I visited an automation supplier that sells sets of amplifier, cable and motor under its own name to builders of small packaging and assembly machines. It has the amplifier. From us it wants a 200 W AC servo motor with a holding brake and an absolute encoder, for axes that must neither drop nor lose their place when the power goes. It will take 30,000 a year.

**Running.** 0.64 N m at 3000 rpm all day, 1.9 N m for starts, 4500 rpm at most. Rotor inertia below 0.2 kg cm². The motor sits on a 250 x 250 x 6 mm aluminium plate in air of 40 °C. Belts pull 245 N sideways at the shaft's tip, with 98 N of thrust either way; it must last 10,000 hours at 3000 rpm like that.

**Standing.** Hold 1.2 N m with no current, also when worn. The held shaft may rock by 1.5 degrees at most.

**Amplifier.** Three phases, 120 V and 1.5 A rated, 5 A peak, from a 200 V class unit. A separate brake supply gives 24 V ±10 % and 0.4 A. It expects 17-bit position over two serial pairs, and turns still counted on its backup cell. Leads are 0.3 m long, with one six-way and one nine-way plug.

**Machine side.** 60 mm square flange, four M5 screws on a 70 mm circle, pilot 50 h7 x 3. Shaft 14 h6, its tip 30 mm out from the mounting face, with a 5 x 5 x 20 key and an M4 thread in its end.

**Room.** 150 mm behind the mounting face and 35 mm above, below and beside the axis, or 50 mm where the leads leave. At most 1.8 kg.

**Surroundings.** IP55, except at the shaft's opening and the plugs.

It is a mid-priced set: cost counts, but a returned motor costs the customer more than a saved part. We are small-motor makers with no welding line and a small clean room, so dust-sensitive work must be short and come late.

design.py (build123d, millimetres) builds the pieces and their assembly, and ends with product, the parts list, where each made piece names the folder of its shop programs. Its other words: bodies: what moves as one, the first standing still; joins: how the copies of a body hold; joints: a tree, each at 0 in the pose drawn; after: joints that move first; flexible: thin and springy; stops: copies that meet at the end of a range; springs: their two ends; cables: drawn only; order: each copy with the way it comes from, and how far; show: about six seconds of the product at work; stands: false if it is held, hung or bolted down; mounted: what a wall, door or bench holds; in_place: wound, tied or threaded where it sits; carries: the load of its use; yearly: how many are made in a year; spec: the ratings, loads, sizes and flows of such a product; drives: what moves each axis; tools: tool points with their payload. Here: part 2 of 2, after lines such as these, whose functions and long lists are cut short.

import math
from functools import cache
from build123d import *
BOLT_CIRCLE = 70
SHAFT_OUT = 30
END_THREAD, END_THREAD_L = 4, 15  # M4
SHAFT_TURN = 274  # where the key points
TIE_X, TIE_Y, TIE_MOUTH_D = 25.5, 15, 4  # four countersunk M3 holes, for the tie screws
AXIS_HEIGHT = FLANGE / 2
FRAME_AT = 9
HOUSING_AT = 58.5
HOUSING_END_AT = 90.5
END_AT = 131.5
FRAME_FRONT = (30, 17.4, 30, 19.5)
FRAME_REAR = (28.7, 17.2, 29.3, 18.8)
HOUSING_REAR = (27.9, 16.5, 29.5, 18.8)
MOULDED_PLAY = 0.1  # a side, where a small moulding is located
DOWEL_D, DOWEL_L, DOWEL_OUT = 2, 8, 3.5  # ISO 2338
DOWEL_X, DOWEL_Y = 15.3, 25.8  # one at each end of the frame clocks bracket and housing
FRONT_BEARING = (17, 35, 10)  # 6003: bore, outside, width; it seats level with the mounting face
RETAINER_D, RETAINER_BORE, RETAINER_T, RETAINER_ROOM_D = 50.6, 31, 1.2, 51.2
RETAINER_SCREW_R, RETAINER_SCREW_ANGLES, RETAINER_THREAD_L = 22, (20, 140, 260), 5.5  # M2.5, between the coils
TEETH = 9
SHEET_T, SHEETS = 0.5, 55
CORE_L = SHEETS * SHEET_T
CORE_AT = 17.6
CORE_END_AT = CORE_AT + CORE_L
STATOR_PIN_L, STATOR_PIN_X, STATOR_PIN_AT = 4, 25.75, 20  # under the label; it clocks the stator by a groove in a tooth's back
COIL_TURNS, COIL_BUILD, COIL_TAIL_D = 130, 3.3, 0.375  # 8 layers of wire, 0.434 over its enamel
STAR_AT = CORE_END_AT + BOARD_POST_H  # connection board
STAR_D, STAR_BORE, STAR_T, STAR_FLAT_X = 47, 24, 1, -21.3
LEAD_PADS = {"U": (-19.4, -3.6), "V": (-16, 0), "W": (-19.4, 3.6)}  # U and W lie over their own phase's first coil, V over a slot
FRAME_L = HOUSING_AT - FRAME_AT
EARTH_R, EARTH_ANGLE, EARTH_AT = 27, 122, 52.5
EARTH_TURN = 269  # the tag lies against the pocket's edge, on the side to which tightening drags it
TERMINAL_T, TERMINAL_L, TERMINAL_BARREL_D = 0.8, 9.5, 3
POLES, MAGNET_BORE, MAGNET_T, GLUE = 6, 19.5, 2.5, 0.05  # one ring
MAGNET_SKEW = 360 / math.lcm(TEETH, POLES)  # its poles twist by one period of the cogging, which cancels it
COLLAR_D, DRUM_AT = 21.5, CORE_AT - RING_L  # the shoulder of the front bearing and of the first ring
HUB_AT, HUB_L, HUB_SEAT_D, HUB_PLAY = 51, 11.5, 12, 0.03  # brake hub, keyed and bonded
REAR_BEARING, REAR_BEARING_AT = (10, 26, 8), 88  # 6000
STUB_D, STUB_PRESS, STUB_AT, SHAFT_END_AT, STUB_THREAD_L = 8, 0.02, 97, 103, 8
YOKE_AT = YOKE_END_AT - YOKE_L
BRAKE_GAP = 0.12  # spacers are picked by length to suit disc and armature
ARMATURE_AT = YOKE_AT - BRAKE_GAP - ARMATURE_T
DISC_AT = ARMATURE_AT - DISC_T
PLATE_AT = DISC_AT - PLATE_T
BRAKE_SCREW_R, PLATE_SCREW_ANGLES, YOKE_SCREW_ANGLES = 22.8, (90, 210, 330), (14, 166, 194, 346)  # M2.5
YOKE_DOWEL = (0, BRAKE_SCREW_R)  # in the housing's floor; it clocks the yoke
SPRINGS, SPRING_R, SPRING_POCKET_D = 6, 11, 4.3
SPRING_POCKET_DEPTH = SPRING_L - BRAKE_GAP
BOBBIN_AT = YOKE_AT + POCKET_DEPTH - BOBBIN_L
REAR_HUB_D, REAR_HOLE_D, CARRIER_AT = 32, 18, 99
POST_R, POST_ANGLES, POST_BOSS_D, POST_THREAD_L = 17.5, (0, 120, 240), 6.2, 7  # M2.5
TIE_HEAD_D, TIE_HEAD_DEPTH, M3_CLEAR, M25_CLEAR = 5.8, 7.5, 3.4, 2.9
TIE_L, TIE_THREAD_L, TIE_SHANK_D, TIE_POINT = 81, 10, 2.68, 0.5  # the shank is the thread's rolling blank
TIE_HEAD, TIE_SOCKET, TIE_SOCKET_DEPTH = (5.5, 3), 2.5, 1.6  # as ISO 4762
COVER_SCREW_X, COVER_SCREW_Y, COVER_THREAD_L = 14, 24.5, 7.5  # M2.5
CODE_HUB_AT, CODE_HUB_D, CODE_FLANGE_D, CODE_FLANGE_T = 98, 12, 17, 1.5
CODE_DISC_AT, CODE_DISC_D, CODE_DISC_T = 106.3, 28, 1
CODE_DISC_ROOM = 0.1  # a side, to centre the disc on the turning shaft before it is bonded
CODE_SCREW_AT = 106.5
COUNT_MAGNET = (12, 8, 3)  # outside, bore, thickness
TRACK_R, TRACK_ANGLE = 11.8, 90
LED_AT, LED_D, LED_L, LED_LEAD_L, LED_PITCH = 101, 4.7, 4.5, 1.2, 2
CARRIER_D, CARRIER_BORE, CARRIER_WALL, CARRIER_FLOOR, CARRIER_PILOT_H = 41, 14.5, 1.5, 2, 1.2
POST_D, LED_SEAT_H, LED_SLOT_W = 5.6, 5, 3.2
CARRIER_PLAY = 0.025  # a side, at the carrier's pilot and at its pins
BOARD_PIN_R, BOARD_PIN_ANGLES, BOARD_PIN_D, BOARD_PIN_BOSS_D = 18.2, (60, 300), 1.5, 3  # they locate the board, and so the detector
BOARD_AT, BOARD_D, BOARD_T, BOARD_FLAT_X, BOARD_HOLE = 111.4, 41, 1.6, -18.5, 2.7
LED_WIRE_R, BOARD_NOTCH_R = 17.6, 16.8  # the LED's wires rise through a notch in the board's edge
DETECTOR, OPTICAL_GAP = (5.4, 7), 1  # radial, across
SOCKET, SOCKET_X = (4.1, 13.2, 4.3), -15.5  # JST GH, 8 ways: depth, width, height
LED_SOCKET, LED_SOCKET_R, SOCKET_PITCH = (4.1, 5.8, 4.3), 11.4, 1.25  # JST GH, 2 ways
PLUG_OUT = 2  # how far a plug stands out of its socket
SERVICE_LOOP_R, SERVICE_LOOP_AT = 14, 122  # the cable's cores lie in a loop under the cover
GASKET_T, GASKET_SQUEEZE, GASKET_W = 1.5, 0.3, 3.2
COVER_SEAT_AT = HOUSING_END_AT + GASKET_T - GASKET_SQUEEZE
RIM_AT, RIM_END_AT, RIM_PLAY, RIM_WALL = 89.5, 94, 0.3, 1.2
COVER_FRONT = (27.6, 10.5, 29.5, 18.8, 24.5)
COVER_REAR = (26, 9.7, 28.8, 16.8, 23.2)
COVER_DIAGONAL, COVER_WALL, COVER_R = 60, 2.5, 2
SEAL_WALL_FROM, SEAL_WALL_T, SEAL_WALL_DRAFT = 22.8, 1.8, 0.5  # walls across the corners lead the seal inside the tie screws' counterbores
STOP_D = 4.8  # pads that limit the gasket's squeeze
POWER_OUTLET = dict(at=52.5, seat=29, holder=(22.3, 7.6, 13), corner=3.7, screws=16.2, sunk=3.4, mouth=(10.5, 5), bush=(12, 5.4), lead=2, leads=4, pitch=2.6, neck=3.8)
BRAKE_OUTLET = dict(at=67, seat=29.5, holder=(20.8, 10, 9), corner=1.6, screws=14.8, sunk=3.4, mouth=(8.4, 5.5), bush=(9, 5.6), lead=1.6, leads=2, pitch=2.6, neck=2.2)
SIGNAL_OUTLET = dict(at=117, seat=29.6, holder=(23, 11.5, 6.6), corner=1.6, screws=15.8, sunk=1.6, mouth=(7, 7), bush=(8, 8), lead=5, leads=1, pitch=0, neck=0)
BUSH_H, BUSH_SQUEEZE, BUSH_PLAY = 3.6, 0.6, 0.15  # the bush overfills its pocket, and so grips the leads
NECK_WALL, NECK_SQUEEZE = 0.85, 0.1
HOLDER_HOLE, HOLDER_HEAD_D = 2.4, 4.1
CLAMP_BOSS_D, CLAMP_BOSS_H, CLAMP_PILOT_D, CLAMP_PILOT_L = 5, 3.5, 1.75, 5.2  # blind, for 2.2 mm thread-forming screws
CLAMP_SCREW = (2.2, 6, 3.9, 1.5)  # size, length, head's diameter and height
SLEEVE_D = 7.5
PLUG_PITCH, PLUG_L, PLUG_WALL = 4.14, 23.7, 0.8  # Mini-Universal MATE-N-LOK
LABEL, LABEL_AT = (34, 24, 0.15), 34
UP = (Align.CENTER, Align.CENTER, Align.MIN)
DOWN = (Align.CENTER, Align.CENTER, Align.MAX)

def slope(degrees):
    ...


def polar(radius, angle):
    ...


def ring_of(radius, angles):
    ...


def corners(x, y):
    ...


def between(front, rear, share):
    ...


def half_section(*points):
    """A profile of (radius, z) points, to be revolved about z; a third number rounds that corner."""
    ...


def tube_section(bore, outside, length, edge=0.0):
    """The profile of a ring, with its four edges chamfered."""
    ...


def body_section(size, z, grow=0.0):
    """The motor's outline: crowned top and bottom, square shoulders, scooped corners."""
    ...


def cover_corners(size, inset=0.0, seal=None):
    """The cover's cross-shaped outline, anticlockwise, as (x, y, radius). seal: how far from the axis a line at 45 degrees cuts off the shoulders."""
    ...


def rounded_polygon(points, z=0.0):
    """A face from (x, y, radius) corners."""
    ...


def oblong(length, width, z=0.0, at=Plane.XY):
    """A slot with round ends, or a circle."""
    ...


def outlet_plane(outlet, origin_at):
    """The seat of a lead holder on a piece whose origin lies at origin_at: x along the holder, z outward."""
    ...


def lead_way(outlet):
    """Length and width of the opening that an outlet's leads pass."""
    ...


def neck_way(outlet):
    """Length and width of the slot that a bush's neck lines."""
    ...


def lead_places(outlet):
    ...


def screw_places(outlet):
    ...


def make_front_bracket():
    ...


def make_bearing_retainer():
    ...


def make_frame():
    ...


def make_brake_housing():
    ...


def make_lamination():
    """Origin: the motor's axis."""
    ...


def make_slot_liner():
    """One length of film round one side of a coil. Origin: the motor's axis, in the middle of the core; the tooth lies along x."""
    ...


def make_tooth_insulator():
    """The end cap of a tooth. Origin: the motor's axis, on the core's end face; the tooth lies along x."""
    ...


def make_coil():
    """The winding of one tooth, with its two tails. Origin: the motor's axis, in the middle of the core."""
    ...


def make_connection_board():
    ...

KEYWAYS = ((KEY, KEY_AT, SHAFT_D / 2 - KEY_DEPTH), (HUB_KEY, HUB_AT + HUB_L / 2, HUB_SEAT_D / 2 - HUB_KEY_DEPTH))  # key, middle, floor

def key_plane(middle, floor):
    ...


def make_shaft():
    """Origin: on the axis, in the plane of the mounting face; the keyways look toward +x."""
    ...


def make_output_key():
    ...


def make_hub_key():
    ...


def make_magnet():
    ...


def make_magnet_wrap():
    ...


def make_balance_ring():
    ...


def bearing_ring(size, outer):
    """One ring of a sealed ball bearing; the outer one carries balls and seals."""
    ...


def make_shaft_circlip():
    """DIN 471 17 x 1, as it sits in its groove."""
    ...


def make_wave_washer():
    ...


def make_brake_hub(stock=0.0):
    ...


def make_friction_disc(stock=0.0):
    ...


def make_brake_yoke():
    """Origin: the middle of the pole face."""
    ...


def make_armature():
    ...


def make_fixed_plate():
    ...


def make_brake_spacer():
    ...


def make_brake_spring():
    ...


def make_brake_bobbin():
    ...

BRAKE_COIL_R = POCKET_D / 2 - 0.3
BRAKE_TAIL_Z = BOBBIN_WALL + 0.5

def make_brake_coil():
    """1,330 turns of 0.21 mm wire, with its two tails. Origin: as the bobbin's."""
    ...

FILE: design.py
# ---------------------------------------------------------------- encoder
def encoder_hub_outline():
    """The outside of the hub as (radius, z), from its front face."""
    flange, disc = CODE_DISC_AT - CODE_FLANGE_T - CODE_HUB_AT, CODE_DISC_AT - CODE_HUB_AT
    neck, spigot, top = CODE_HUB_D / 2, COUNT_MAGNET[1] / 2 - 0.1, disc + CODE_DISC_T + COUNT_MAGNET[2]
    return [(neck - 0.3, 0), (neck, 0.3), (neck, flange), (CODE_FLANGE_D / 2, flange), (CODE_FLANGE_D / 2, disc), (neck, disc),
            (neck, disc + CODE_DISC_T), (spigot, disc + CODE_DISC_T), (spigot, top - 0.3), (spigot - 0.3, top)]


def make_encoder_hub():
    outside = encoder_hub_outline()
    top, seat, floor = outside[-1][1], CODE_SCREW_AT - CODE_HUB_AT, SHAFT_END_AT - CODE_HUB_AT
    with BuildPart() as hub:
        revolve(half_section(*outside, (TIE_HEAD_D / 2, top), (TIE_HEAD_D / 2, seat), (M3_CLEAR / 2, seat), (M3_CLEAR / 2, floor),
                             (STUB_D / 2, floor), (STUB_D / 2, 0.3), (STUB_D / 2 + 0.3, 0)), Axis.Z)
    return hub.part


def make_code_disc():
    with BuildPart() as disc:
        revolve(tube_section(CODE_HUB_D + 2 * CODE_DISC_ROOM, CODE_DISC_D, CODE_DISC_T), Axis.Z)
    return disc.part


def make_count_magnet():
    outside, bore, thick = COUNT_MAGNET
    with BuildPart() as magnet:
        revolve(tube_section(bore, outside, thick), Axis.Z)
        fillet(magnet.edges().filter_by(GeomType.CIRCLE), 0.2)
    return magnet.part


def make_encoder_carrier():
    """Origin: the middle of the face that seats on the housing."""
    height, rim, led = BOARD_AT - CARRIER_AT, CARRIER_D / 2, polar(TRACK_R, TRACK_ANGLE)
    lean, wall_top = slope(0.75), BOARD_AT - CARRIER_AT - 0.5
    pilot = REAR_HOLE_D / 2 - CARRIER_PLAY
    with BuildPart() as carrier:
        # floor, pilot and the wall that keeps stray light out
        revolve(half_section((CARRIER_BORE / 2, -CARRIER_PILOT_H), (pilot - 0.3, -CARRIER_PILOT_H), (pilot, 0.3 - CARRIER_PILOT_H), (pilot, 0), (rim, 0),
                             (rim - wall_top * lean, wall_top), (rim - CARRIER_WALL + wall_top * lean / 2, wall_top),
                             (rim - CARRIER_WALL - wall_top * lean / 2, CARRIER_FLOOR, 0.5),
                             (CARRIER_BORE / 2 + 0.1, CARRIER_FLOOR)), Axis.Z)
        with Locations(*ring_of(POST_R, POST_ANGLES)):
            Cone(POST_D / 2 + 0.05, POST_D / 2 - height * lean, height, align=UP)
            Cone(M25_CLEAR / 2 - 0.1, M25_CLEAR / 2 + 0.05, height, align=UP, mode=Mode.SUBTRACT)
        # the pins that locate the board
        with Locations(*ring_of(BOARD_PIN_R, BOARD_PIN_ANGLES)):
            Cone(BOARD_PIN_BOSS_D / 2, BOARD_PIN_BOSS_D / 2 - wall_top * lean, wall_top, align=UP)
            Cylinder(BOARD_PIN_D / 2, height + BOARD_T, align=UP)
        chamfer(carrier.edges().group_by(Axis.Z)[-1], 0.3)
        # the LED's seat, slit for its wires
        with Locations(led):
            Cone(LED_D / 2 + 1.4, LED_D / 2 + 1.3, LED_SEAT_H, align=UP)
        with Locations((*led, LED_AT - CARRIER_AT)):
            Cylinder(LED_D / 2 + MOULDED_PLAY, LED_SEAT_H, align=UP, mode=Mode.SUBTRACT)
        with BuildSketch():
            SlotCenterPoint(polar((TRACK_R + BOARD_NOTCH_R) / 2, TRACK_ANGLE), led, LED_SLOT_W)
        extrude(amount=LED_SEAT_H, taper=-1, mode=Mode.SUBTRACT)
    return carrier.part


def make_led():
    with BuildPart() as led:
        Cylinder(LED_D / 2, LED_L, align=UP)
        fillet(led.edges().group_by(Axis.Z)[-1], 1.4)
        with GridLocations(LED_PITCH, 0, 2, 1):
            Cylinder(0.22, LED_LEAD_L, align=DOWN)
    return led.part


def make_detector():
    """Photodiodes and their amplifiers on one chip, in a ceramic case, under its glass grating. Origin: on the board."""
    height = BOARD_AT - CODE_DISC_AT - CODE_DISC_T - OPTICAL_GAP
    with BuildPart() as detector:
        Box(*DETECTOR, height - 1, align=DOWN)
        Box(DETECTOR[0] - 1, DETECTOR[1] - 1.5, height, align=DOWN)
    return detector.part


def make_encoder_board():
    with BuildPart() as board:
        with BuildSketch():
            Circle(BOARD_D / 2)
            with Locations((BOARD_FLAT_X, 0)):
                Rectangle(5, BOARD_D, align=(Align.MAX, Align.CENTER), mode=Mode.SUBTRACT)
            with Locations(*ring_of(POST_R, POST_ANGLES)):
                Circle(BOARD_HOLE / 2, mode=Mode.SUBTRACT)
            with Locations(*ring_of(BOARD_PIN_R, BOARD_PIN_ANGLES)):
                Circle(BOARD_PIN_D / 2 + CARRIER_PLAY, mode=Mode.SUBTRACT)
            SlotCenterPoint((0, BOARD_D / 2), (0, BOARD_NOTCH_R + LED_SLOT_W / 2), LED_SLOT_W, mode=Mode.SUBTRACT)
        extrude(amount=BOARD_T)
    return board.part


def gh_socket(depth, width, height):
    """Its mouth looks toward -x."""
    with BuildPart() as socket:
        Box(depth, width, height, align=UP)
        with Locations((-0.5, 0, 0.6)):
            Box(depth - 1, width - 2, height - 1.2, align=UP, mode=Mode.SUBTRACT)
        with Locations((-0.5, 0, height)):
            Box(1.2, 3.2, 0.6, align=DOWN, mode=Mode.SUBTRACT)  # the latch's window
    return socket.part


def gh_plug(depth, width, height):
    """Origin: as the socket's."""
    with BuildPart() as plug:
        with Locations((-1.5, 0, 0.6)):
            Box(depth + 1, width - 2, height - 1.2, align=UP)
        with Locations((-depth / 2 - PLUG_OUT / 2, 0, 0.6)):
            Box(PLUG_OUT, width - 0.6, height - 0.6, align=UP)
        with BuildSketch(Plane.XZ):
            Polygon((-1, height - 0.6), (0, height - 0.6), (-1, height - 0.3), align=None)  # the latch's barb
        extrude(amount=1.5, both=True)
    return plug.part


def make_board_socket():
    return gh_socket(*SOCKET)


def make_board_plug():
    return gh_plug(*SOCKET)


def make_led_socket():
    return gh_socket(*LED_SOCKET)


def make_led_plug():
    return gh_plug(*LED_SOCKET)


def corner_pocket(size, seal, z):
    """What a sealing wall cuts off from the cover's room, at +x +y."""
    side, shoulder, reach = size[2] - COVER_WALL, size[3] - COVER_WALL, seal * math.sqrt(2)
    return rounded_polygon([(side, shoulder, 0.8), (reach - shoulder, shoulder, 0.8), (side, reach - side, 0.8)], z)


@cache
def cover_room():
    """The space inside the cover, behind its seat, and the four pockets outside the sealing walls."""
    seat, end = COVER_SEAT_AT - RIM_AT, END_AT - RIM_AT - COVER_WALL
    floor, lean = between(COVER_FRONT, COVER_REAR, (end - seat) / (END_AT - COVER_SEAT_AT)), (end - seat) * slope(SEAL_WALL_DRAFT)
    outside = SEAL_WALL_FROM + SEAL_WALL_T
    with BuildPart() as room:
        loft([corner_pocket(COVER_FRONT, outside, seat), corner_pocket(floor, outside + lean, end)], ruled=True)
        mirror(about=Plane.YZ)
        mirror(about=Plane.XZ)
        loft([rounded_polygon(cover_corners(COVER_FRONT, COVER_WALL, SEAL_WALL_FROM), seat),
              rounded_polygon(cover_corners(floor, COVER_WALL, SEAL_WALL_FROM - lean), end)], ruled=True)
        fillet(room.edges().group_by(Axis.Z)[-1], 0.7)
    return room.part


def make_encoder_cover():
    """Origin: the middle of the skirt's front edge."""
    seat, rim, end = COVER_SEAT_AT - RIM_AT, RIM_END_AT - RIM_AT, END_AT - RIM_AT
    outlet = outlet_plane(SIGNAL_OUTLET, RIM_AT)
    length, width, _ = SIGNAL_OUTLET["holder"]
    with BuildPart() as cover:
        loft([body_section(HOUSING_REAR, 0, RIM_PLAY + RIM_WALL), body_section(HOUSING_REAR, rim, RIM_PLAY + RIM_WALL - 0.15)], ruled=True)
        fillet(cover.edges().group_by(Axis.Z)[-1], 1)
        cup = loft([rounded_polygon(cover_corners(COVER_FRONT), seat), rounded_polygon(cover_corners(COVER_REAR), end)], ruled=True, mode=Mode.PRIVATE)
        add(cup.fillet(1.5, cup.edges().group_by(Axis.Z)[-1]))
        # pad and bosses of the cable clamp
        with BuildSketch(outlet):
            RectangleRounded(length, width, SIGNAL_OUTLET["corner"])
        extrude(amount=-1.5)
        with Locations(outlet), Locations(*screw_places(SIGNAL_OUTLET)):
            Cone(CLAMP_BOSS_D / 2, CLAMP_BOSS_D / 2 - 0.05, CLAMP_BOSS_H, align=UP)
        # skirt and room
        loft([body_section(HOUSING_REAR, 0, RIM_PLAY + 0.1), body_section(HOUSING_REAR, seat, RIM_PLAY)], ruled=True, mode=Mode.SUBTRACT)
        add(cover_room(), mode=Mode.SUBTRACT)
        with Locations(*[(x, y, seat) for x, y in corners(COVER_SCREW_X, COVER_SCREW_Y)]):
            Cylinder(STOP_D / 2, GASKET_T - GASKET_SQUEEZE, align=DOWN)
        with Locations(*corners(COVER_SCREW_X, COVER_SCREW_Y)):
            Cylinder(M25_CLEAR / 2, rim, align=UP, mode=Mode.SUBTRACT)
        extrude(oblong(*lead_way(SIGNAL_OUTLET), at=outlet), amount=-4, mode=Mode.SUBTRACT)
        with Locations(outlet.offset(CLAMP_BOSS_H)), Locations(*screw_places(SIGNAL_OUTLET)):
            Cylinder(CLAMP_PILOT_D / 2, CLAMP_PILOT_L, align=DOWN, mode=Mode.SUBTRACT)
    return cover.part


def gasket_opening():
    """The gasket's inner edge; outside it, the corners cover the tie screws' counterbores."""
    return cover_corners(COVER_FRONT, GASKET_W, SEAL_WALL_FROM + COVER_WALL - GASKET_W)


def make_cover_gasket():
    with BuildPart() as gasket:
        extrude(rounded_polygon(cover_corners(COVER_FRONT)), amount=GASKET_T)
        extrude(rounded_polygon(gasket_opening()), amount=GASKET_T, mode=Mode.SUBTRACT)
    return gasket.part


# ---------------------------------------------------------------- lead outlets
def lead_holder(outlet, sockets=False):
    """A block that squeezes a rubber bush against the body. Origin: the middle of its seat."""
    length, width, height = outlet["holder"]
    pocket, opening = BUSH_H - BUSH_SQUEEZE, lead_way(outlet)
    with BuildPart() as holder:
        with BuildSketch():
            RectangleRounded(length, width, outlet["corner"])
        extrude(amount=height, taper=0.75)
        extrude(oblong(*(v + 2 * BUSH_PLAY for v in outlet["bush"])), amount=pocket, mode=Mode.SUBTRACT)
        loft([oblong(*opening, pocket), oblong(*outlet["mouth"], height)], ruled=True, mode=Mode.SUBTRACT)
        with Locations(*screw_places(outlet)):
            Cone(HOLDER_HOLE / 2 - 0.05, HOLDER_HOLE / 2 + 0.08, height, align=UP, mode=Mode.SUBTRACT)
            if sockets:
                Cylinder(CLAMP_BOSS_D / 2 + 1.5 * MOULDED_PLAY, CLAMP_BOSS_H, align=UP, mode=Mode.SUBTRACT)
        with Locations((0, 0, height)), Locations(*screw_places(outlet)):
            Cylinder(HOLDER_HEAD_D / 2, outlet["sunk"], align=DOWN, mode=Mode.SUBTRACT)
    return holder.part


def lead_bush(outlet):
    with BuildPart() as bush:
        extrude(oblong(*outlet["bush"]), amount=BUSH_H)
        if outlet["neck"]:
            extrude(oblong(*(v + 2 * NECK_SQUEEZE for v in neck_way(outlet))), amount=-outlet["neck"])
        with Locations(*[(x, 0, BUSH_H) for x in lead_places(outlet)]):
            Hole(outlet["lead"] / 2)
    return bush.part


def make_power_lead_holder():
    return lead_holder(POWER_OUTLET)


def make_brake_lead_holder():
    return lead_holder(BRAKE_OUTLET)


def make_cable_clamp():
    return lead_holder(SIGNAL_OUTLET, sockets=True)


def make_power_bush():
    return lead_bush(POWER_OUTLET)


def make_brake_bush():
    return lead_bush(BRAKE_OUTLET)


def make_cable_bush():
    return lead_bush(SIGNAL_OUTLET)


def make_earth_terminal():
    with BuildPart() as terminal:
        with BuildSketch():
            Circle(2.8)
            Rectangle(TERMINAL_L - 3, 2.4, align=(Align.MIN, Align.CENTER))
            Circle(1.6, mode=Mode.SUBTRACT)
            with PolarLocations(1.7, 6):
                Rectangle(0.9, 0.6, mode=Mode.SUBTRACT)  # between the locking teeth
        extrude(amount=TERMINAL_T)
        with BuildSketch(Plane.YZ.offset(TERMINAL_L)):
            with Locations((0, TERMINAL_BARREL_D / 2)):
                Circle(TERMINAL_BARREL_D / 2)
                Circle(TERMINAL_BARREL_D / 2 - 0.5, mode=Mode.SUBTRACT)
        extrude(amount=-4.5)
    return terminal.part


def plug_ways(rows):
    return [((i - 1) * PLUG_PITCH, (j - (rows - 1) / 2) * PLUG_PITCH) for j in range(rows) for i in range(3)]


def plug_height(rows):
    return rows * PLUG_PITCH + 2 * PLUG_WALL


def plug(rows):
    """A keyed, latching plug of three ways a row. Origin: the middle of the face that the wires enter."""
    with BuildPart() as housing:
        with BuildSketch():
            RectangleRounded(plug_height(3), plug_height(rows), 0.6)
        extrude(amount=PLUG_L - 9)
        with BuildSketch(Plane.XY.offset(PLUG_L - 9)):
            with Locations(*plug_ways(rows)[1:]):
                RectangleRounded(3.5, 3.5, 1.2)
            with Locations(plug_ways(rows)[0]):
                Rectangle(3.5, 3.5)
        extrude(amount=9)
        with Locations(*[(x, y, PLUG_L) for x, y in plug_ways(rows)]):
            Cylinder(1.3, 8, align=DOWN, mode=Mode.SUBTRACT)
            Cylinder(0.6, 8, align=DOWN)
        top = plug_height(rows) / 2
        with BuildSketch(Plane.YZ):
            Polygon((top, 9), (top, 11), (top + 1.4, 11), (top + 1.4, 19), (top + 0.4, 19), (top + 1.4, 22), (top + 2.4, 22), (top + 2.4, 3),
                    (top + 1.4, 3), (top + 1.4, 9), align=None)
        extrude(amount=1.8, both=True)
    return housing.part


def make_power_plug():
    return plug(2)


def make_encoder_plug():
    return plug(3)


def make_label():
    with BuildPart() as label:
        with BuildSketch():
            RectangleRounded(*LABEL[:2], 1.5)
        extrude(amount=LABEL[2])
    return label.part


def tie_screw_outline():
    """The head and shank as (radius, z), from the top of the head to the tip."""
    head, shank = TIE_HEAD[0] / 2, TIE_SHANK_D / 2
    return [(0, TIE_HEAD[1]), (head - 0.3, TIE_HEAD[1]), (head, TIE_HEAD[1] - 0.3), (head, 0), (shank + 0.15, 0), (shank, -0.15),
            (shank, TIE_POINT - TIE_L), (1.5 - TIE_POINT, -TIE_L), (0, -TIE_L)]


def make_tie_screw():
    """Origin: the middle of the face under the head."""
    with BuildPart() as bolt:
        revolve(half_section(*tie_screw_outline()), Axis.Z)
        revolve(half_section((0, -TIE_L), (1.5 - TIE_POINT, -TIE_L), (1.5, TIE_POINT - TIE_L), (1.5, TIE_THREAD_L - TIE_L), (0, TIE_THREAD_L - TIE_L)), Axis.Z)
        with BuildSketch(Plane.XY.offset(TIE_HEAD[1])):
            RegularPolygon(TIE_SOCKET / 2, 6, major_radius=False)
        extrude(amount=-TIE_SOCKET_DEPTH, mode=Mode.SUBTRACT)
    return bolt.part


def screw(d, length, head_d, head_h, drive):
    """Origin: the middle of the face under the head. drive: across the flats of the socket, or "cross"."""
    with BuildPart() as bolt:
        Cylinder(d / 2, length, align=DOWN)
        chamfer(bolt.edges().sort_by(Axis.Z)[0], 0.12 * d)
        Cylinder(head_d / 2, head_h, align=UP)
        fillet(bolt.edges().group_by(Axis.Z)[-1], 0.1 * d if head_h >= d else 0.6 * head_h)
        with BuildSketch(Plane.XY.offset(head_h)):
            if drive == "cross":
                Rectangle(0.5 * head_d, 0.12 * head_d)
                Rectangle(0.12 * head_d, 0.5 * head_d)
            else:
                RegularPolygon(drive / 2, 6, major_radius=False)
        extrude(amount=-0.55 * head_h, mode=Mode.SUBTRACT)
    return bolt.part


def button_screw(length):
    """ISO 7380 M2.5. Origin: the middle of the face under the head."""
    with BuildPart() as bolt:
        with BuildSketch(Plane.XZ):
            with BuildLine():
                Polyline((0.95, 1.4), (0, 1.4), (0, -length), (0.95, -length), (1.25, 0.3 - length), (1.25, 0), (2.35, 0), (2.35, 0.2))
                RadiusArc((0.95, 1.4), (2.35, 0.2), 2.5)
            make_face()
        revolve(axis=Axis.Z)
        with BuildSketch(Plane.XY.offset(1.4)):
            RegularPolygon(0.75, 6, major_radius=False)
        extrude(amount=-0.8, mode=Mode.SUBTRACT)
    return bolt.part


def dowel(length):
    with BuildPart() as pin:
        Cylinder(DOWEL_D / 2, length, align=UP)
        chamfer(pin.edges().filter_by(GeomType.CIRCLE), 0.2)
    return pin.part


# ---------------------------------------------------------------- places
MOTOR = Pos(0, 0, AXIS_HEIGHT) * Rot(-90, 0, 0)
FRONT, REAR = [0, -1, 0], [0, 1, 0]
LEFT = [-1, 0, 0]


def on_axis(at, turn=0.0):
    return MOTOR * Pos(0, 0, at) * Rot(0, 0, turn)


def at_points(points, at, flip=False):
    return [MOTOR * Pos(x, y, at) * Rot(180 * flip, 0, 0) for x, y in points]


def on_outlet(outlet):
    return MOTOR * Location(outlet_plane(outlet, 0))


def outlet_screws(outlet):
    return [on_outlet(outlet) * Pos(x, y, outlet["holder"][2] - outlet["sunk"]) for x, y in screw_places(outlet)]


def spot(x, y, at):
    """A point of the motor, in the product's frame."""
    return [x, at, AXIS_HEIGHT - y]


def way(x, y, z=0.0):
    """A direction of the motor, in the product's frame."""
    return [x, z, -y]


TOOTH_ANGLES = [k * 360 / TEETH for k in range(TEETH)]
SPRING_PLACES = ring_of(SPRING_R, [k * 360 / SPRINGS for k in range(SPRINGS)])
PLUGS_AT = BOARD_AT + BOARD_T + SOCKET[2] / 2
JACKET_END_X = COVER_WALL + 1 - SIGNAL_OUTLET["seat"]
LABEL_TILT = math.degrees(math.atan2(FRAME_FRONT[2] - FRAME_REAR[2], FRAME_L))
LABEL_X = between(FRAME_FRONT, FRAME_REAR, (LABEL_AT - FRAME_AT) / FRAME_L)[2]

POWER_PLUG = Plane(origin=(-105, -62, plug_height(2) / 2), x_dir=(0, 1, 0), z_dir=(1, 0, 0))
ENCODER_PLUG = Plane(origin=(-115, -85, plug_height(3) / 2), x_dir=(0, 1, 0), z_dir=(1, 0, 0))

# The sleeve over the power and brake leads: points and headings
SLEEVE_RUN = [((-68, 45, 21.5), (-0.92, -0.27, -0.29)), ((-101, 37.5, 11.5), (-0.94, -0.22, -0.26)), ((-140, 24, SLEEVE_D / 2), (-0.88, -0.47, 0)),
              ((-170, -22, SLEEVE_D / 2), (0, -1, 0)), ((-130, -62, plug_height(2) / 2), (1, 0, 0))]


def run(points):
    return [["motor", [round(v, 2) for v in point], [round(v, 3) for v in Vector(*heading).normalized()]] for point, heading in points]


def in_sleeve(angle, pin):
    """A core's way through the sleeve, at that angle round its middle, and on to its place in the power plug."""
    points = []
    for point, heading in SLEEVE_RUN:
        side = Vector(0, 0, 1).cross(Vector(heading)).normalized()
        across, up = polar(2.2, angle)
        points.append((tuple(Vector(point) + side * across + Vector(heading).normalized().cross(side) * up), heading))
    return points + [(tuple(POWER_PLUG.from_local_coords((*plug_ways(2)[pin], 0))), tuple(POWER_PLUG.z_dir))]


def through_outlet(outlet, place):
    """A lead's way from the outside of the wall out through bush and holder."""
    return [(spot(-outlet["seat"] - out, place, outlet["at"]), LEFT) for out in (0, outlet["holder"][2] - 2)]


def phase_lead(phase, place, colour, loop, angle, pin):
    (x, y), neck, lying = LEAD_PADS[phase], POWER_OUTLET["neck"] - POWER_OUTLET["seat"], STAR_AT + STAR_T + POWER_OUTLET["lead"] / 2
    left = (STAR_FLAT_X - neck) / (x - neck)  # of its way, at the board's edge
    inside = [(spot(x, y, lying), way(neck - x, 2 * (place - y), 0.4)),
              (spot(STAR_FLAT_X, place + (y - place) * left**2, lying), way(neck - x, 2 * left * (place - y), -0.6)),
              (spot(neck, place, POWER_OUTLET["at"]), way(-1, 0, -0.1))]
    return {"d": POWER_OUTLET["lead"], "finish": colour, "through": run([*inside, *through_outlet(POWER_OUTLET, place), *loop, *in_sleeve(angle, pin)])}

def earth_lead(place):
    barrel = [a + b for a, b in zip(polar(EARTH_R, EARTH_ANGLE), polar(TERMINAL_L, EARTH_TURN))]
    inside = [(spot(*barrel, EARTH_AT + TERMINAL_BARREL_D / 2), way(*polar(1, EARTH_TURN))), (spot(-18.2, place + 3, EARTH_AT + 1.5), way(-1, -0.7, -0.1)),
              (spot(POWER_OUTLET["neck"] - POWER_OUTLET["seat"], place, POWER_OUTLET["at"]), way(-1, 0, -0.1))]
    loop = [((-47, 50, 27.3), (-0.75, -0.6, 0.35)), ((-54, 44.5, 28.5), (-0.9, -0.35, -0.2))]
    return {"d": POWER_OUTLET["lead"], "finish": "#3fae49 plastic", "through": run([*inside, *through_outlet(POWER_OUTLET, place), *loop, *in_sleeve(30, 3)])}


def brake_lead(place, angle, pin):
    start = (spot(-BRAKE_COIL_R - 1.5, place, BOBBIN_AT + BRAKE_TAIL_Z), LEFT)
    loop = [((-52, 58, 22.5 - place / 2), (-0.55, -0.75, -0.35))]
    return {"d": BRAKE_OUTLET["lead"], "finish": "black plastic", "through": run([start, *through_outlet(BRAKE_OUTLET, place), *loop, *in_sleeve(angle, pin)])}


def led_wire(side, colour):
    x, floor, plug_end = side * LED_PITCH / 2, LED_AT - LED_LEAD_L + 0.2, LED_SOCKET_R + LED_SOCKET[0] / 2 + PLUG_OUT
    points = [(spot(x, TRACK_R, floor), way(0, 1)), (spot(x, LED_WIRE_R - 3, floor), way(0, 1)), (spot(x, LED_WIRE_R, floor + 3), REAR),
              (spot(side * SOCKET_PITCH / 2, LED_WIRE_R, BOARD_AT + BOARD_T), REAR), (spot(side * SOCKET_PITCH / 2, plug_end, PLUGS_AT), way(0, -1))]
    return {"d": 0.7, "finish": colour, "through": run(points)}


def encoder_cores(lift):
    """Four cores drawn as one strand, from the board's plug once round the cover and into the cable's jacket."""
    plug_end, bend, plug, jacket = SOCKET_X - SOCKET[0] / 2 - PLUG_OUT, 3.4, PLUGS_AT + lift, SIGNAL_OUTLET["at"] + lift
    loop = [(spot(*polar(SERVICE_LOOP_R, angle), SERVICE_LOOP_AT + lift), way(*polar(1, angle - 90))) for angle in (90, 0, -90)]
    points = [(spot(plug_end, 0, plug), LEFT), (spot(plug_end - bend, bend, plug + 0.5), way(0, 1, 0.2)), *loop,
              (spot(JACKET_END_X + bend, -bend, jacket + 0.5), way(0, 1, -0.2)), (spot(JACKET_END_X, 0, jacket), LEFT)]
    return {"d": 0.8, "finish": "grey plastic", "through": run(points)}


def encoder_cable():
    start = (spot(JACKET_END_X, 0, SIGNAL_OUTLET["at"]), LEFT)
    outside = [((-53, 102, 27.5), (-0.5, -0.83, -0.25)), ((-75, 71, 21.5), (-0.66, -0.7, -0.27)), ((-108, 50, 10), (-0.9, -0.33, -0.28)),
               ((-148, 32, SIGNAL_OUTLET["lead"] / 2), (-0.85, -0.52, 0)), ((-180, -25, SIGNAL_OUTLET["lead"] / 2), (0, -1, 0))]
    return {"d": SIGNAL_OUTLET["lead"], "finish": "black rubber",
            "through": run([start, (spot(-SIGNAL_OUTLET["seat"] - BUSH_H, 0, SIGNAL_OUTLET["at"]), LEFT), *outside,
                            (tuple(ENCODER_PLUG.origin), tuple(ENCODER_PLUG.z_dir))])}


def copies(name, count, first=1):
    return [f"{name}-{k}" for k in range(first, first + count)]


def put(names, source, travel):
    return {"put": names if isinstance(names, list) else [names], "from": source, "travel": travel}


if __name__ == "__main__":
    lamination, insulator, liner, coil = make_lamination(), make_tooth_insulator(), make_slot_liner(), make_coil()
    balance_ring, spacer, spring = make_balance_ring(), make_brake_spacer(), make_brake_spring()
    tie_screw, plate_screw, yoke_screw = make_tie_screw(), button_screw(16), screw(2.5, 8, 4.5, 2.5, 2)
    retainer_screw, dowel_pin = button_screw(6), dowel(DOWEL_L)
    board_screw, cover_screw = screw(2.5, 20, 5, 2.1, "cross"), screw(2.5, 10, 5, 2.1, "cross")
    power_screw, brake_screw, clamp_screw = screw(2, 12, 3.8, 2, 1.5), screw(2, 8, 3.8, 2, 1.5), screw(*CLAMP_SCREW, "cross")
    rotor = on_axis(0, SHAFT_TURN)
    earth = polar(EARTH_R, EARTH_ANGLE)
    led_socket = on_axis(BOARD_AT + BOARD_T, TRACK_ANGLE + 180) * Pos(-LED_SOCKET_R, 0, 0)
    assembly = Compound(children=[
        on_axis(0) * make_front_bracket(),  # Front bracket-1
        on_axis(FRAME_AT) * make_frame(),  # Frame-1
        on_axis(HOUSING_AT) * make_brake_housing(),  # Brake housing-1
        on_axis(RIM_AT) * make_encoder_cover(),  # Encoder cover-1
        on_axis(HOUSING_END_AT) * make_cover_gasket(),  # Cover gasket-1
        *[place * tie_screw for place in at_points(corners(TIE_X, TIE_Y), HOUSING_END_AT - TIE_HEAD_DEPTH)],  # Tie screw
        *[place * cover_screw for place in at_points(corners(COVER_SCREW_X, COVER_SCREW_Y), RIM_END_AT)],  # Cover screw
        MOTOR * Pos(DOWEL_X, DOWEL_Y, FRAME_AT - DOWEL_OUT) * dowel_pin,  # Dowel-1
        MOTOR * Pos(DOWEL_X, DOWEL_Y, HOUSING_AT + DOWEL_OUT - DOWEL_L) * dowel_pin,  # Dowel-2
        MOTOR * Pos(*YOKE_DOWEL, HOUSING_END_AT - DOWEL_L) * dowel_pin,  # Dowel-3
        MOTOR * Pos(STATOR_PIN_X, 0, STATOR_PIN_AT) * Rot(0, 90, 0) * dowel(STATOR_PIN_L),  # Stator pin-1
        *[on_axis(CORE_AT + k * SHEET_T, angle) * lamination for angle in TOOTH_ANGLES for k in range(SHEETS)],  # Lamination
        *[on_axis(at, angle) * Rot(flip, 0, 0) * insulator for at, flip in ((CORE_AT, 180), (CORE_END_AT, 0)) for angle in TOOTH_ANGLES],  # Tooth insulator
        *[on_axis(CORE_AT + CORE_L / 2, angle) * Rot(flip, 0, 0) * liner for flip in (0, 180) for angle in TOOTH_ANGLES],  # Slot liner
        *[on_axis(CORE_AT + CORE_L / 2, angle) * coil for angle in TOOTH_ANGLES],  # Coil
        on_axis(STAR_AT) * make_connection_board(),  # Connection board-1
        MOTOR * Pos(*earth, EARTH_AT) * Rot(0, 0, EARTH_TURN) * make_earth_terminal(),  # Earth terminal-1
        MOTOR * Pos(*earth, EARTH_AT + TERMINAL_T) * screw(3, 4, 5.6, 2.4, "cross"),  # Earth screw-1
        rotor * make_shaft(),  # Shaft-1
        rotor * Location(key_plane(*KEYWAYS[0][1:])) * make_output_key(),  # Output key-1
        on_axis(CORE_AT) * make_magnet(),  # Magnet-1
        on_axis(CORE_AT) * make_magnet_wrap(),  # Magnet wrap-1
        *[on_axis(at) * balance_ring for at in (DRUM_AT, CORE_END_AT)],  # Balance ring
        on_axis(0) * bearing_ring(FRONT_BEARING, outer=False),  # Front bearing inner ring-1
        on_axis(0) * bearing_ring(FRONT_BEARING, outer=True),  # Front bearing outer ring-1
        on_axis(-1) * make_shaft_circlip(),  # Shaft circlip-1
        on_axis(FRONT_BEARING[2]) * make_bearing_retainer(),  # Bearing retainer-1
        *[place * retainer_screw for place in at_points(ring_of(RETAINER_SCREW_R, RETAINER_SCREW_ANGLES), FRONT_BEARING[2] + RETAINER_T)],  # Retainer screw
        on_axis(REAR_BEARING_AT) * bearing_ring(REAR_BEARING, outer=False),  # Rear bearing inner ring-1
        on_axis(REAR_BEARING_AT) * bearing_ring(REAR_BEARING, outer=True),  # Rear bearing outer ring-1
        on_axis(REAR_BEARING_AT + REAR_BEARING[2]) * make_wave_washer(),  # Wave washer-1
        rotor * Location(key_plane(*KEYWAYS[1][1:])) * make_hub_key(),  # Hub key-1
        on_axis(HUB_AT, SHAFT_TURN) * make_brake_hub(),  # Brake hub-1
        on_axis(DISC_AT, SHAFT_TURN + 45) * make_friction_disc(),  # Friction disc-1
        on_axis(YOKE_AT) * make_brake_yoke(),  # Brake yoke-1
        on_axis(BOBBIN_AT) * make_brake_bobbin(),  # Brake bobbin-1
        on_axis(BOBBIN_AT) * make_brake_coil(),  # Brake coil-1
        *[place * spring for place in at_points(SPRING_PLACES, YOKE_AT - BRAKE_GAP)],  # Brake spring
        on_axis(ARMATURE_AT) * make_armature(),  # Armature-1
        *[place * spacer for place in at_points(ring_of(BRAKE_SCREW_R, PLATE_SCREW_ANGLES), DISC_AT)],  # Brake spacer
        on_axis(PLATE_AT) * make_fixed_plate(),  # Fixed plate-1
        *[place * plate_screw for place in at_points(ring_of(BRAKE_SCREW_R, PLATE_SCREW_ANGLES), PLATE_AT, flip=True)],  # Plate screw
        *[place * yoke_screw for place in at_points(ring_of(BRAKE_SCREW_R, YOKE_SCREW_ANGLES), HOUSING_END_AT)],  # Yoke screw
        on_axis(CARRIER_AT) * make_encoder_carrier(),  # Encoder carrier-1
        MOTOR * Pos(*polar(TRACK_R, TRACK_ANGLE), LED_AT) * make_led(),  # Encoder LED-1
        on_axis(CODE_HUB_AT) * make_encoder_hub(),  # Encoder hub-1
        on_axis(CODE_DISC_AT) * make_code_disc(),  # Code disc-1
        on_axis(CODE_DISC_AT + CODE_DISC_T) * make_count_magnet(),  # Count magnet-1
        on_axis(CODE_SCREW_AT) * screw(3, 10, 5.5, 3, 2.5),  # Hub screw-1
        on_axis(BOARD_AT) * make_encoder_board(),  # Encoder board-1
        on_axis(BOARD_AT, TRACK_ANGLE) * Pos(TRACK_R, 0, 0) * make_detector(),  # Detector-1
        MOTOR * Pos(SOCKET_X, 0, BOARD_AT + BOARD_T) * make_board_socket(),  # Board socket-1
        MOTOR * Pos(SOCKET_X, 0, BOARD_AT + BOARD_T) * make_board_plug(),  # Board plug-1
        led_socket * make_led_socket(),  # LED socket-1
        led_socket * make_led_plug(),  # LED plug-1
        *[place * board_screw for place in at_points(ring_of(POST_R, POST_ANGLES), BOARD_AT + BOARD_T)],  # Board screw
        on_outlet(POWER_OUTLET) * make_power_bush(),  # Power bush-1
        on_outlet(POWER_OUTLET) * make_power_lead_holder(),  # Power lead holder-1
        *[place * power_screw for place in outlet_screws(POWER_OUTLET)],  # Power holder screw
        on_outlet(BRAKE_OUTLET) * make_brake_bush(),  # Brake bush-1
        on_outlet(BRAKE_OUTLET) * make_brake_lead_holder(),  # Brake lead holder-1
        *[place * brake_screw for place in outlet_screws(BRAKE_OUTLET)],  # Brake holder screw
        on_outlet(SIGNAL_OUTLET) * make_cable_bush(),  # Cable bush-1
        on_outlet(SIGNAL_OUTLET) * make_cable_clamp(),  # Cable clamp-1
        *[place * clamp_screw for place in outlet_screws(SIGNAL_OUTLET)],  # Clamp screw
        MOTOR * Pos(LABEL_X, 0, LABEL_AT) * Rot(0, 90 - LABEL_TILT, 0) * make_label(),  # Label-1
        Location(POWER_PLUG) * make_power_plug(),  # Power plug-1
        Location(ENCODER_PLUG) * make_encoder_plug(),  # Encoder plug-1
    ])

STACKS = [copies("Lamination", SHEETS, k * SHEETS + 1) for k in range(TEETH)]
LINERS = list(zip(copies("Slot liner", TEETH), copies("Slot liner", TEETH, TEETH + 1)))
TOOTH_SETS = list(zip(STACKS, copies("Tooth insulator", TEETH), copies("Tooth insulator", TEETH, TEETH + 1), LINERS, copies("Coil", TEETH)))
U_PLACE, V_PLACE, W_PLACE, EARTH_PLACE = lead_places(POWER_OUTLET)

product = {
    "name": "200 W AC servo motor with brake",
    "yearly": 30000,
    "pieces": {
        "Front bracket": {"folder": "front_bracket", "material": "aluminium A380", "finish": "aluminium",
                          "threads": [{"male": False, "d": 3, "pitch": 0.5, "from": [x, y, 0], "to": [x, y, FRAME_AT]} for x, y in corners(TIE_X, TIE_Y)]},
        "Bearing retainer": {"folder": "bearing_retainer", "material": "steel DC01", "finish": "zinc steel"},
        "Frame": {"folder": "frame", "material": "aluminium A380", "finish": "#2c2d30 paint"},
        "Brake housing": {"folder": "brake_housing", "material": "aluminium A380", "finish": "#2c2d30 paint"},
        "Encoder cover": {"folder": "encoder_cover", "material": "PBT-GF30 V0", "finish": "black plastic"},
        "Cover gasket": {"folder": "cover_gasket", "material": "rubber NBR", "finish": "black rubber"},
        "Lamination": {"folder": "lamination", "material": "electrical steel M400-50A", "finish": "steel"},
        "Tooth insulator": {"folder": "tooth_insulator", "material": "PBT-GF30 V0", "finish": "#e6dfc8 plastic"},
        "Connection board": {"folder": "connection_board", "material": "FR4", "finish": "green"},
        "Shaft": {"folder": "shaft", "material": "steel C45", "finish": "steel"},
        "Balance ring": {"folder": "balance_ring", "material": "aluminium 6061-T6", "finish": "aluminium"},
        "Brake hub": {"folder": "brake_hub", "material": "sintered steel", "finish": "blackened steel"},
        "Friction disc": {"folder": "friction_disc", "material": "bakelite", "finish": "#5a4632 plastic"},  # a filled phenolic lining with a friction of 0.3 to 0.4
        "Brake yoke": {"folder": "brake_yoke", "material": "cold-heading steel C10C", "finish": "zinc steel"},
        "Brake bobbin": {"folder": "brake_bobbin", "material": "PBT-GF30 V0", "finish": "#e6dfc8 plastic"},
        "Brake spring": {"folder": "brake_spring", "material": "spring steel", "finish": "steel"},
        "Armature": {"folder": "armature", "material": "steel DC01", "finish": "zinc steel"},
        "Brake spacer": {"folder": "brake_spacer", "material": "cold-heading steel C10C", "finish": "zinc steel"},
        "Fixed plate": {"folder": "fixed_plate", "material": "steel DC01", "finish": "zinc steel"},
        "Encoder carrier": {"folder": "encoder_carrier", "material": "PPS-GF40", "finish": "black plastic"},
        "Encoder hub": {"folder": "encoder_hub", "material": "aluminium 6061-T6", "finish": "aluminium"},
        "Encoder board": {"folder": "encoder_board", "material": "FR4", "finish": "green"},
        "Tie screw": {"folder": "tie_screw", "material": "bolt steel 23MnB4", "finish": "blackened steel",
                      "threads": [{"male": True, "d": 3, "pitch": 0.5, "from": [0, 0, TIE_THREAD_L - TIE_L], "to": [0, 0, -TIE_L]}]},
        "Power lead holder": {"folder": "power_lead_holder", "material": "PBT-GF30 V0", "finish": "black plastic"},
        "Brake lead holder": {"folder": "brake_lead_holder", "material": "PBT-GF30 V0", "finish": "black plastic"},
        "Cable clamp": {"folder": "cable_clamp", "material": "PBT-GF30 V0", "finish": "black plastic"},
        "Power bush": {"folder": "power_bush", "material": "rubber NBR", "finish": "black rubber"},
        "Brake bush": {"folder": "brake_bush", "material": "rubber NBR", "finish": "black rubber"},
        "Cable bush": {"folder": "cable_bush", "material": "rubber NBR", "finish": "black rubber"},
        "Coil": {"bought": f"enamelled copper wire {COIL_TAIL_D} mm, grade 2, class F, {COIL_TURNS} turns, 120 V 1.5 A winding",
                 "material": "copper", "finish": "copper", "grams": 10.6},
        "Slot liner": {"bought": "polyester slot film 0.25 x 30.5, class F, off the roll", "material": "PET", "finish": "white plastic", "grams": 0.27,
                       "flexible": True},  # cut and creased at the winder
        "Brake coil": {"bought": "enamelled copper wire 0.21 mm, 1330 turns, 24 V 7.8 W coil", "material": "copper", "finish": "copper", "grams": 46},
        "Magnet": {"bought": f"radially oriented neodymium ring magnet N40SH, 24.5 x 19.5 x 27.5, for {POLES} poles skewed {MAGNET_SKEW:g} degrees",
                   "material": "neodymium magnet", "finish": "nickel", "grams": 35.6},
        "Magnet wrap": {"bought": "glass banding tape 0.1 mm, resin impregnated", "material": "glass fibre", "finish": "#d8cf9e plastic", "grams": 0.4},
        "Output key": {"bought": "parallel key DIN6885 A 5 x 5 x 20, steel C45", "material": "steel C45", "finish": "bright steel", "grams": 3.6},
        "Hub key": {"bought": "parallel key DIN6885 A 3 x 3 x 8, steel C45", "material": "steel C45", "finish": "bright steel", "grams": 0.52},
        # both bearings are sealed and have C3 play; their balls are not drawn
        "Front bearing inner ring": {"bought": "BEARING 6003"},
        "Front bearing outer ring": {"bought": "BEARING 6003"},
        "Rear bearing inner ring": {"bought": "BEARING 6000"},
        "Rear bearing outer ring": {"bought": "BEARING 6000"},
        "Shaft circlip": {"bought": "shaft circlip DIN 471 17 x 1, groove 16.2 x 1.1", "material": "spring steel",
                          "finish": "blackened spring steel", "grams": 0.83, "flexible": True},
        "Wave washer": {"bought": "wave spring washer for bearing 6000, 25.6 x 20 x 0.3, free height 2, 35 N at 1.4", "material": "spring steel",
                        "finish": "bright steel", "grams": 0.47, "flexible": True},
        "Code disc": {"bought": "chromed glass code disc 28 x 12.2 x 1, nonius tracks of 256, 255 and 240 lines", "material": "glass", "finish": "clear", "grams": 1.2},
        "Count magnet": {"bought": "ring magnet 12 x 8 x 3, magnetised across, neodymium", "material": "neodymium magnet", "finish": "nickel", "grams": 1.4},
        "Encoder LED": {"bought": "infrared LED 850 nm 50 mA with collimating lens, TO-46", "material": "glass", "finish": "gold", "grams": 0.3},
        "Detector": {"bought": "three-track nonius photodiode array with fixed grating, differential outputs and LED control, 3.3 V",
                     "material": "ceramic", "finish": "gold", "grams": 0.4},
        "Board socket": {"bought": "JST SM08B-GHS-TB header, 8 ways, side entry", "material": "PA6", "finish": "white plastic", "grams": 0.3},
        "Board plug": {"bought": "JST GHR-08V-S latching plug, 8 ways", "material": "PBT-GF30", "finish": "white plastic", "grams": 0.2},
        "LED socket": {"bought": "JST SM02B-GHS-TB header, 2 ways, side entry", "material": "PA6", "finish": "white plastic", "grams": 0.1},
        "LED plug": {"bought": "JST GHR-02V-S latching plug, 2 ways", "material": "PBT-GF30", "finish": "white plastic", "grams": 0.06},
        "Earth terminal": {"bought": "crimp ring terminal M3 with locking teeth, bare, 0.75 mm2", "material": "copper", "finish": "tin", "grams": 0.3},
        "Power plug": {"bought": "Mini-Universal MATE-N-LOK plug, 6 ways, 600 V 9 A, with its 0.3 m leads", "material": "PA6",
                       "finish": "white plastic", "grams": 26},
        "Encoder plug": {"bought": "Mini-Universal MATE-N-LOK plug, 9 ways, with its 0.3 m shielded cable", "material": "PA6", "finish": "white plastic", "grams": 19},
        "Label": {"bought": "self-adhesive polyester rating label 34 x 24", "material": "PET", "finish": "#c8cacc plastic", "grams": 0.15},
        "Dowel": {"bought": "ISO2338 2x8"},
        "Stator pin": {"bought": "ISO2338 2x4"},
        "Retainer screw": {"bought": "ISO7380 M2.5x6"},
        "Cover screw": {"bought": "ISO7045 M2.5x10"},
        "Earth screw": {"bought": "ISO7045 M3x4"},
        "Plate screw": {"bought": "ISO7380 M2.5x16"},
        "Yoke screw": {"bought": "ISO4762 M2.5x8"},
        "Hub screw": {"bought": "ISO4762 M3x10", "finish": "stainless steel"},
        "Board screw": {"bought": "ISO7045 M2.5x20"},
        "Power holder screw": {"bought": "ISO4762 M2x12", "finish": "blackened steel"},
        "Brake holder screw": {"bought": "ISO4762 M2x8", "finish": "blackened steel"},
        "Clamp screw": {"bought": "thread-forming screw for plastics WN 1412 K22 x 6", "material": "steel", "finish": "blackened steel", "grams": 0.25,
                        "threads": [{"male": True, "d": CLAMP_SCREW[0], "pitch": -1, "from": [0, 0, 0], "to": [0, 0, -CLAMP_SCREW[1]]}]},
    },
    "bodies": {
        "motor": ["Front bracket-1"],
        # the friction disc turns with the rotor, but is free to float along its hub
        "rotor": ["Shaft-1", "Output key-1", "Magnet-1", "Magnet wrap-1", *copies("Balance ring", 2), "Front bearing inner ring-1",
                  "Shaft circlip-1", "Rear bearing inner ring-1", "Hub key-1", "Brake hub-1", "Friction disc-1",
                  "Encoder hub-1", "Code disc-1", "Count magnet-1", "Hub screw-1"],
        "armature": ["Armature-1"],
    },
    "joins": [
        *[[a, b, "press"] for stack in STACKS for a, b in zip(stack, stack[1:])],  # by the interlocks, in the die
        # a bonded shrink fit: the frame presses the nine teeth together like an arch, and keeps the bond in compression when hot
        *[[stack[end], "Frame-1", "glue"] for stack in STACKS for end in (0, -1)],
        *[[name, "Frame-1", "press"] for name in ("Stator pin-1", "Dowel-1", "Dowel-2")], ["Dowel-3", "Brake housing-1", "press"],
        # by the winding's varnish
        *[[a, b, "glue"] for stack, front, rear, liners, coil in TOOTH_SETS
          for a, b in ((front, stack[0]), (rear, stack[-1]), (coil, front), *[(liner, coil) for liner in liners])],
        *[[name, "Connection board-1", "solder"] for name in copies("Coil", TEETH)],
        *[[name, "Shaft-1", "glue"] for name in ("Magnet-1", *copies("Balance ring", 2), "Brake hub-1")],
        ["Magnet-1", "Magnet wrap-1", "glue"],
        *[[name, "Shaft-1", "press"] for name in ("Front bearing inner ring-1", "Rear bearing inner ring-1", "Output key-1", "Hub key-1", "Encoder hub-1")],
        # medium threadlocker; on the tie screws it also seals the flange's open M3 holes
        *[[name, "Front bracket-1", "glue"] for name in (*copies("Tie screw", 4), *copies("Retainer screw", 3))],
        *[[name, "Frame-1", "glue"] for name in copies("Power holder screw", 2)],
        *[[name, "Brake housing-1", "glue"] for name in (*copies("Brake holder screw", 2), *copies("Board screw", 3), *copies("Cover screw", 4))],
        *[[name, "Brake yoke-1", "glue"] for name in (*copies("Plate screw", 3), *copies("Yoke screw", 4))],
        ["Hub screw-1", "Shaft-1", "glue"],
        # epoxy and solder
        ["Brake coil-1", "Brake bobbin-1", "glue"], ["Brake bobbin-1", "Brake yoke-1", "glue"],  # potted; the resin is no piece here
        ["Code disc-1", "Encoder hub-1", "glue"], ["Count magnet-1", "Encoder hub-1", "glue"], ["Encoder LED-1", "Encoder carrier-1", "glue"],
        ["Detector-1", "Encoder board-1", "solder"], ["Board socket-1", "Encoder board-1", "solder"], ["Board plug-1", "Board socket-1", "snap"],
        ["LED socket-1", "Encoder board-1", "solder"], ["LED plug-1", "LED socket-1", "snap"],
        ["Label-1", "Frame-1", "glue"],
    ],
    "joints": [
        {"name": "shaft", "type": "hinge", "on": "motor", "moves": "rotor", "at": spot(0, 0, 0), "axis": FRONT, "after": {"brake": BRAKE_GAP}},
        {"name": "brake", "type": "slide", "on": "motor", "moves": "armature", "at": spot(0, 0, ARMATURE_AT), "axis": REAR, "range": [0, BRAKE_GAP]},
    ],
    "stops": [{"joint": "brake", "at": 0, "between": ["Armature-1", "Friction disc-1"]}, {"joint": "brake", "at": BRAKE_GAP, "between": ["Armature-1", "Brake yoke-1"]}],
    "springs": [{"copy": name, "from": ["armature", spot(x, y, YOKE_AT - BRAKE_GAP)], "to": ["motor", spot(x, y, YOKE_AT + SPRING_POCKET_DEPTH)]}
                for name, (x, y) in zip(copies("Brake spring", SPRINGS), SPRING_PLACES)],
    "drives": [
        {"joint": "shaft", "by": ["Coil-1", "Magnet-1"], "rated": 0.64, "peak": 1.9, "speed": 27000, "brake": True},  # direct; 3000 rpm rated, 4500 at most
    ],
    "tools": [{"on": "Shaft-1", "at": spot(0, 0, -SHAFT_OUT), "payload_kg": 25}],
    # Supply rails, all from the amplifier's cabinet:
    #   The amplifier has the breaker, the overcurrent trip and the thermal model; the motor has no fuse of its own.
    #   120 V three-phase, 1.5 A rated, 5 A peak: power plug 1-3, red, white and black 0.75 mm2 leads, connection board, nine coils in star
    #   earth: power plug 4, green-yellow lead, ring terminal on the frame's earth screw
    #   24 V 0.33 A: power plug 5-6, black pair, brake coil; the amplifier's brake relay and the emergency stop both cut it, and its surge absorber is there
    #   5 V 0.1 A, 3.6 V backup cell, two RS-422 pairs and shield: encoder plug, shielded cable, board socket; red and white wires from the LED's plug to the LED
    "cables": [
        phase_lead("U", U_PLACE, "#d8262c plastic", [((-55, 50.5, 28.6), (-0.85, -0.3, -0.45))], 110, 0),
        phase_lead("V", V_PLACE, "white plastic", [((-48, 52.3, 28), (-0.85, -0.1, -0.5)), ((-56, 49.5, 24), (-0.85, -0.45, -0.3))], 330, 1),
        phase_lead("W", W_PLACE, "black plastic", [((-48, 55.5, 28.3), (-0.95, 0.3, 0)), ((-57, 55.5, 27), (-0.9, -0.35, -0.25))], 170, 2),
        earth_lead(EARTH_PLACE),
        *[brake_lead(place, angle, pin) for place, angle, pin in zip(lead_places(BRAKE_OUTLET), (230, 280), (4, 5))],
        {"d": SLEEVE_D, "finish": "black plastic", "through": run(SLEEVE_RUN)},
        encoder_cable(), encoder_cores(-0.5), encoder_cores(0.5),
        led_wire(-1, "#d8262c plastic"), led_wire(1, "white plastic"),
    ],
    "order": [
        # each stack leaves the die in one piece; the liners' flaps are folded over the coil once it is wound
        *[{"group": f"tooth {n}", "steps": [{"put": stack[:1]}, *[put(sheet, REAR, 5) for sheet in stack[1:]], put(front, FRONT, 10), put(rear, REAR, 10),
                                            *[put(liner, way(*polar(1, angle + turn)), 10) for liner, turn in zip(liners, (90, -90))],
                                            {"put": [coil], "in_place": "wound"}]}
          for n, (angle, (stack, front, rear, liners, coil)) in enumerate(zip(TOOTH_ANGLES, TOOTH_SETS), 1)],
        # the ring is closed on a magnetic mandrel, which holds it round until the frame has shrunk onto it
        # the three leads are soldered to the board, cropped to 0.5 and inspected before it goes on
        {"group": "stator", "steps": [
            {"put": ["@tooth 1"]},
            *[put(f"@tooth {n}", REAR, 45) for n in range(2, TEETH + 1)],
            put("Connection board-1", REAR, 10)]},
        # the frame, at 160 C, takes the cold stator, whose rim is wetted with retaining compound
        {"group": "frame", "steps": [
            {"put": ["Frame-1"]},
            put("Stator pin-1", [1, 0, 0], 8), put("@stator", FRONT, 50), put("Dowel-1", FRONT, 8), put("Dowel-2", REAR, 8),
            put("Earth terminal-1", REAR, 15), put("Earth screw-1", REAR, 15),
            put("Power bush-1", LEFT, 10), put("Power lead holder-1", LEFT, 10), put(copies("Power holder screw", 2), LEFT, 20)]},
        # the ring is bonded unmagnetised; a skewed fixture, clocked on the keyway, then gives it its poles
        {"group": "rotor", "steps": [
            {"put": ["Shaft-1"]},
            put("Balance ring-1", REAR, 92), put("Magnet-1", REAR, 90), put("Balance ring-2", REAR, 60),
            {"put": ["Magnet wrap-1"], "in_place": "wound"},
            put("Hub key-1", way(*polar(1, SHAFT_TURN)), 15), put("Brake hub-1", REAR, 55),
            put(["Front bearing inner ring-1", "Front bearing outer ring-1"], FRONT, 45), put("Shaft circlip-1", FRONT, 35)]},
        {"group": "brake coil", "steps": [{"put": ["Brake bobbin-1"]}, {"put": ["Brake coil-1"], "in_place": "wound"}]},
        # a square mandrel centres the disc while the plate is screwed down; from then on the springs hold it there
        {"group": "brake", "steps": [
            {"put": ["Brake yoke-1"]},
            put("@brake coil", FRONT, 20), put(copies("Brake spring", SPRINGS), FRONT, 15), put("Armature-1", FRONT, 10),
            put(copies("Brake spacer", 3), FRONT, 10), put("Friction disc-1", FRONT, 10), put("Fixed plate-1", FRONT, 10),
            put(copies("Plate screw", 3), FRONT, 20)]},
        {"group": "housing", "steps": [{"put": ["Brake housing-1"]}, put("Dowel-3", REAR, 12), put("Wave washer-1", FRONT, 45)]},
        {"group": "carrier", "steps": [{"put": ["Encoder carrier-1"]}, put("Encoder LED-1", REAR, 15)]},
        {"group": "board", "steps": [{"put": ["Encoder board-1"]}, put("Detector-1", FRONT, 10), put(["Board socket-1", "LED socket-1"], REAR, 10)]},
        # cover, cable and both its plugs are made up and tested on the bench
        {"group": "cover", "steps": [
            {"put": ["Encoder cover-1"]}, put("Cable bush-1", LEFT, 10), put("Cable clamp-1", LEFT, 10), put(copies("Clamp screw", 2), LEFT, 15)]},
        {"put": ["Front bracket-1"]},
        put("@rotor", REAR, 50), put("Bearing retainer-1", REAR, 100), put(copies("Retainer screw", 3), REAR, 15),
        # both spigot faces take liquid gasket, which is no piece here
        put("@frame", REAR, 105),
        # the brake slides onto its hub unpowered and with no force, the squares clocked by the keyway; only then is the bearing pressed, in the open
        put("@brake", REAR, 55), put(["Rear bearing inner ring-1", "Rear bearing outer ring-1"], REAR, 20),
        # the brake's leads go through the housing's slot first; the shaft turns the yoke onto its dowel
        put("@housing", REAR, 55), put(copies("Tie screw", 4), REAR, 105), put(copies("Yoke screw", 4), REAR, 20),
        put("Brake bush-1", LEFT, 10), put("Brake lead holder-1", LEFT, 10), put(copies("Brake holder screw", 2), LEFT, 20),
        put("@carrier", REAR, 15), put("Encoder hub-1", REAR, 20), put("Hub screw-1", REAR, 20),
        # with the brake released and the shaft turning, a camera centres the disc's tracks within 0.005; ultraviolet light then sets its glue
        put("Code disc-1", REAR, 15), put("Count magnet-1", REAR, 15),
        put("@board", REAR, 15), put(copies("Board screw", 3), REAR, 30), put("LED plug-1", way(0, 1), 8),
        # the service loop lets the cable be plugged in with the cover beside the motor
        put("Cover gasket-1", REAR, 35), put("Board plug-1", LEFT, 8), put("@cover", REAR, 35), put(copies("Cover screw", 4), REAR, 50),
        put("Output key-1", way(*polar(1, SHAFT_TURN)), 35), put("Label-1", [1, 0, 0], 10),
        # at the final test the encoder stores its tracks' offsets, and its zero, while direct current holds the rotor on phase U
        put(["Power plug-1", "Encoder plug-1"], [0, 0, 1], 70),
    ],
    "show": [
        {"move": {"brake": BRAKE_GAP}, "seconds": 0.4},
        {"move": {"shaft": 90}, "seconds": 0.6}, {"move": {"shaft": 180}, "seconds": 0.6},
        {"move": {"shaft": 1080}, "seconds": 2.2}, {"move": {"shaft": 0}, "seconds": 2},
        {"move": {"brake": 0}, "seconds": 0.4},
    ],
    "carries": [{"on": ["Shaft-1"], "newtons": 245}],
    "stands": False,
    "mounted": ["Front bracket-1"],
    "spec": {
        "grams": 1600, "volts": 120, "watts": 200, "ip": 55,
        "mates": [["Front bracket-1", f"PCD {BOLT_CIRCLE}"], ["Shaft-1", f"M{END_THREAD}"]],
        "loads": [{"on": "Shaft-1", "newtons": 245, "way": [0, 0, -1], "at": spot(0, 0, -SHAFT_OUT)},
                  {"on": "Shaft-1", "newtons": 98, "way": REAR, "at": spot(0, 0, -SHAFT_OUT)},
                  {"joint": "shaft", "newton_metres": 1.9}],
    },
}
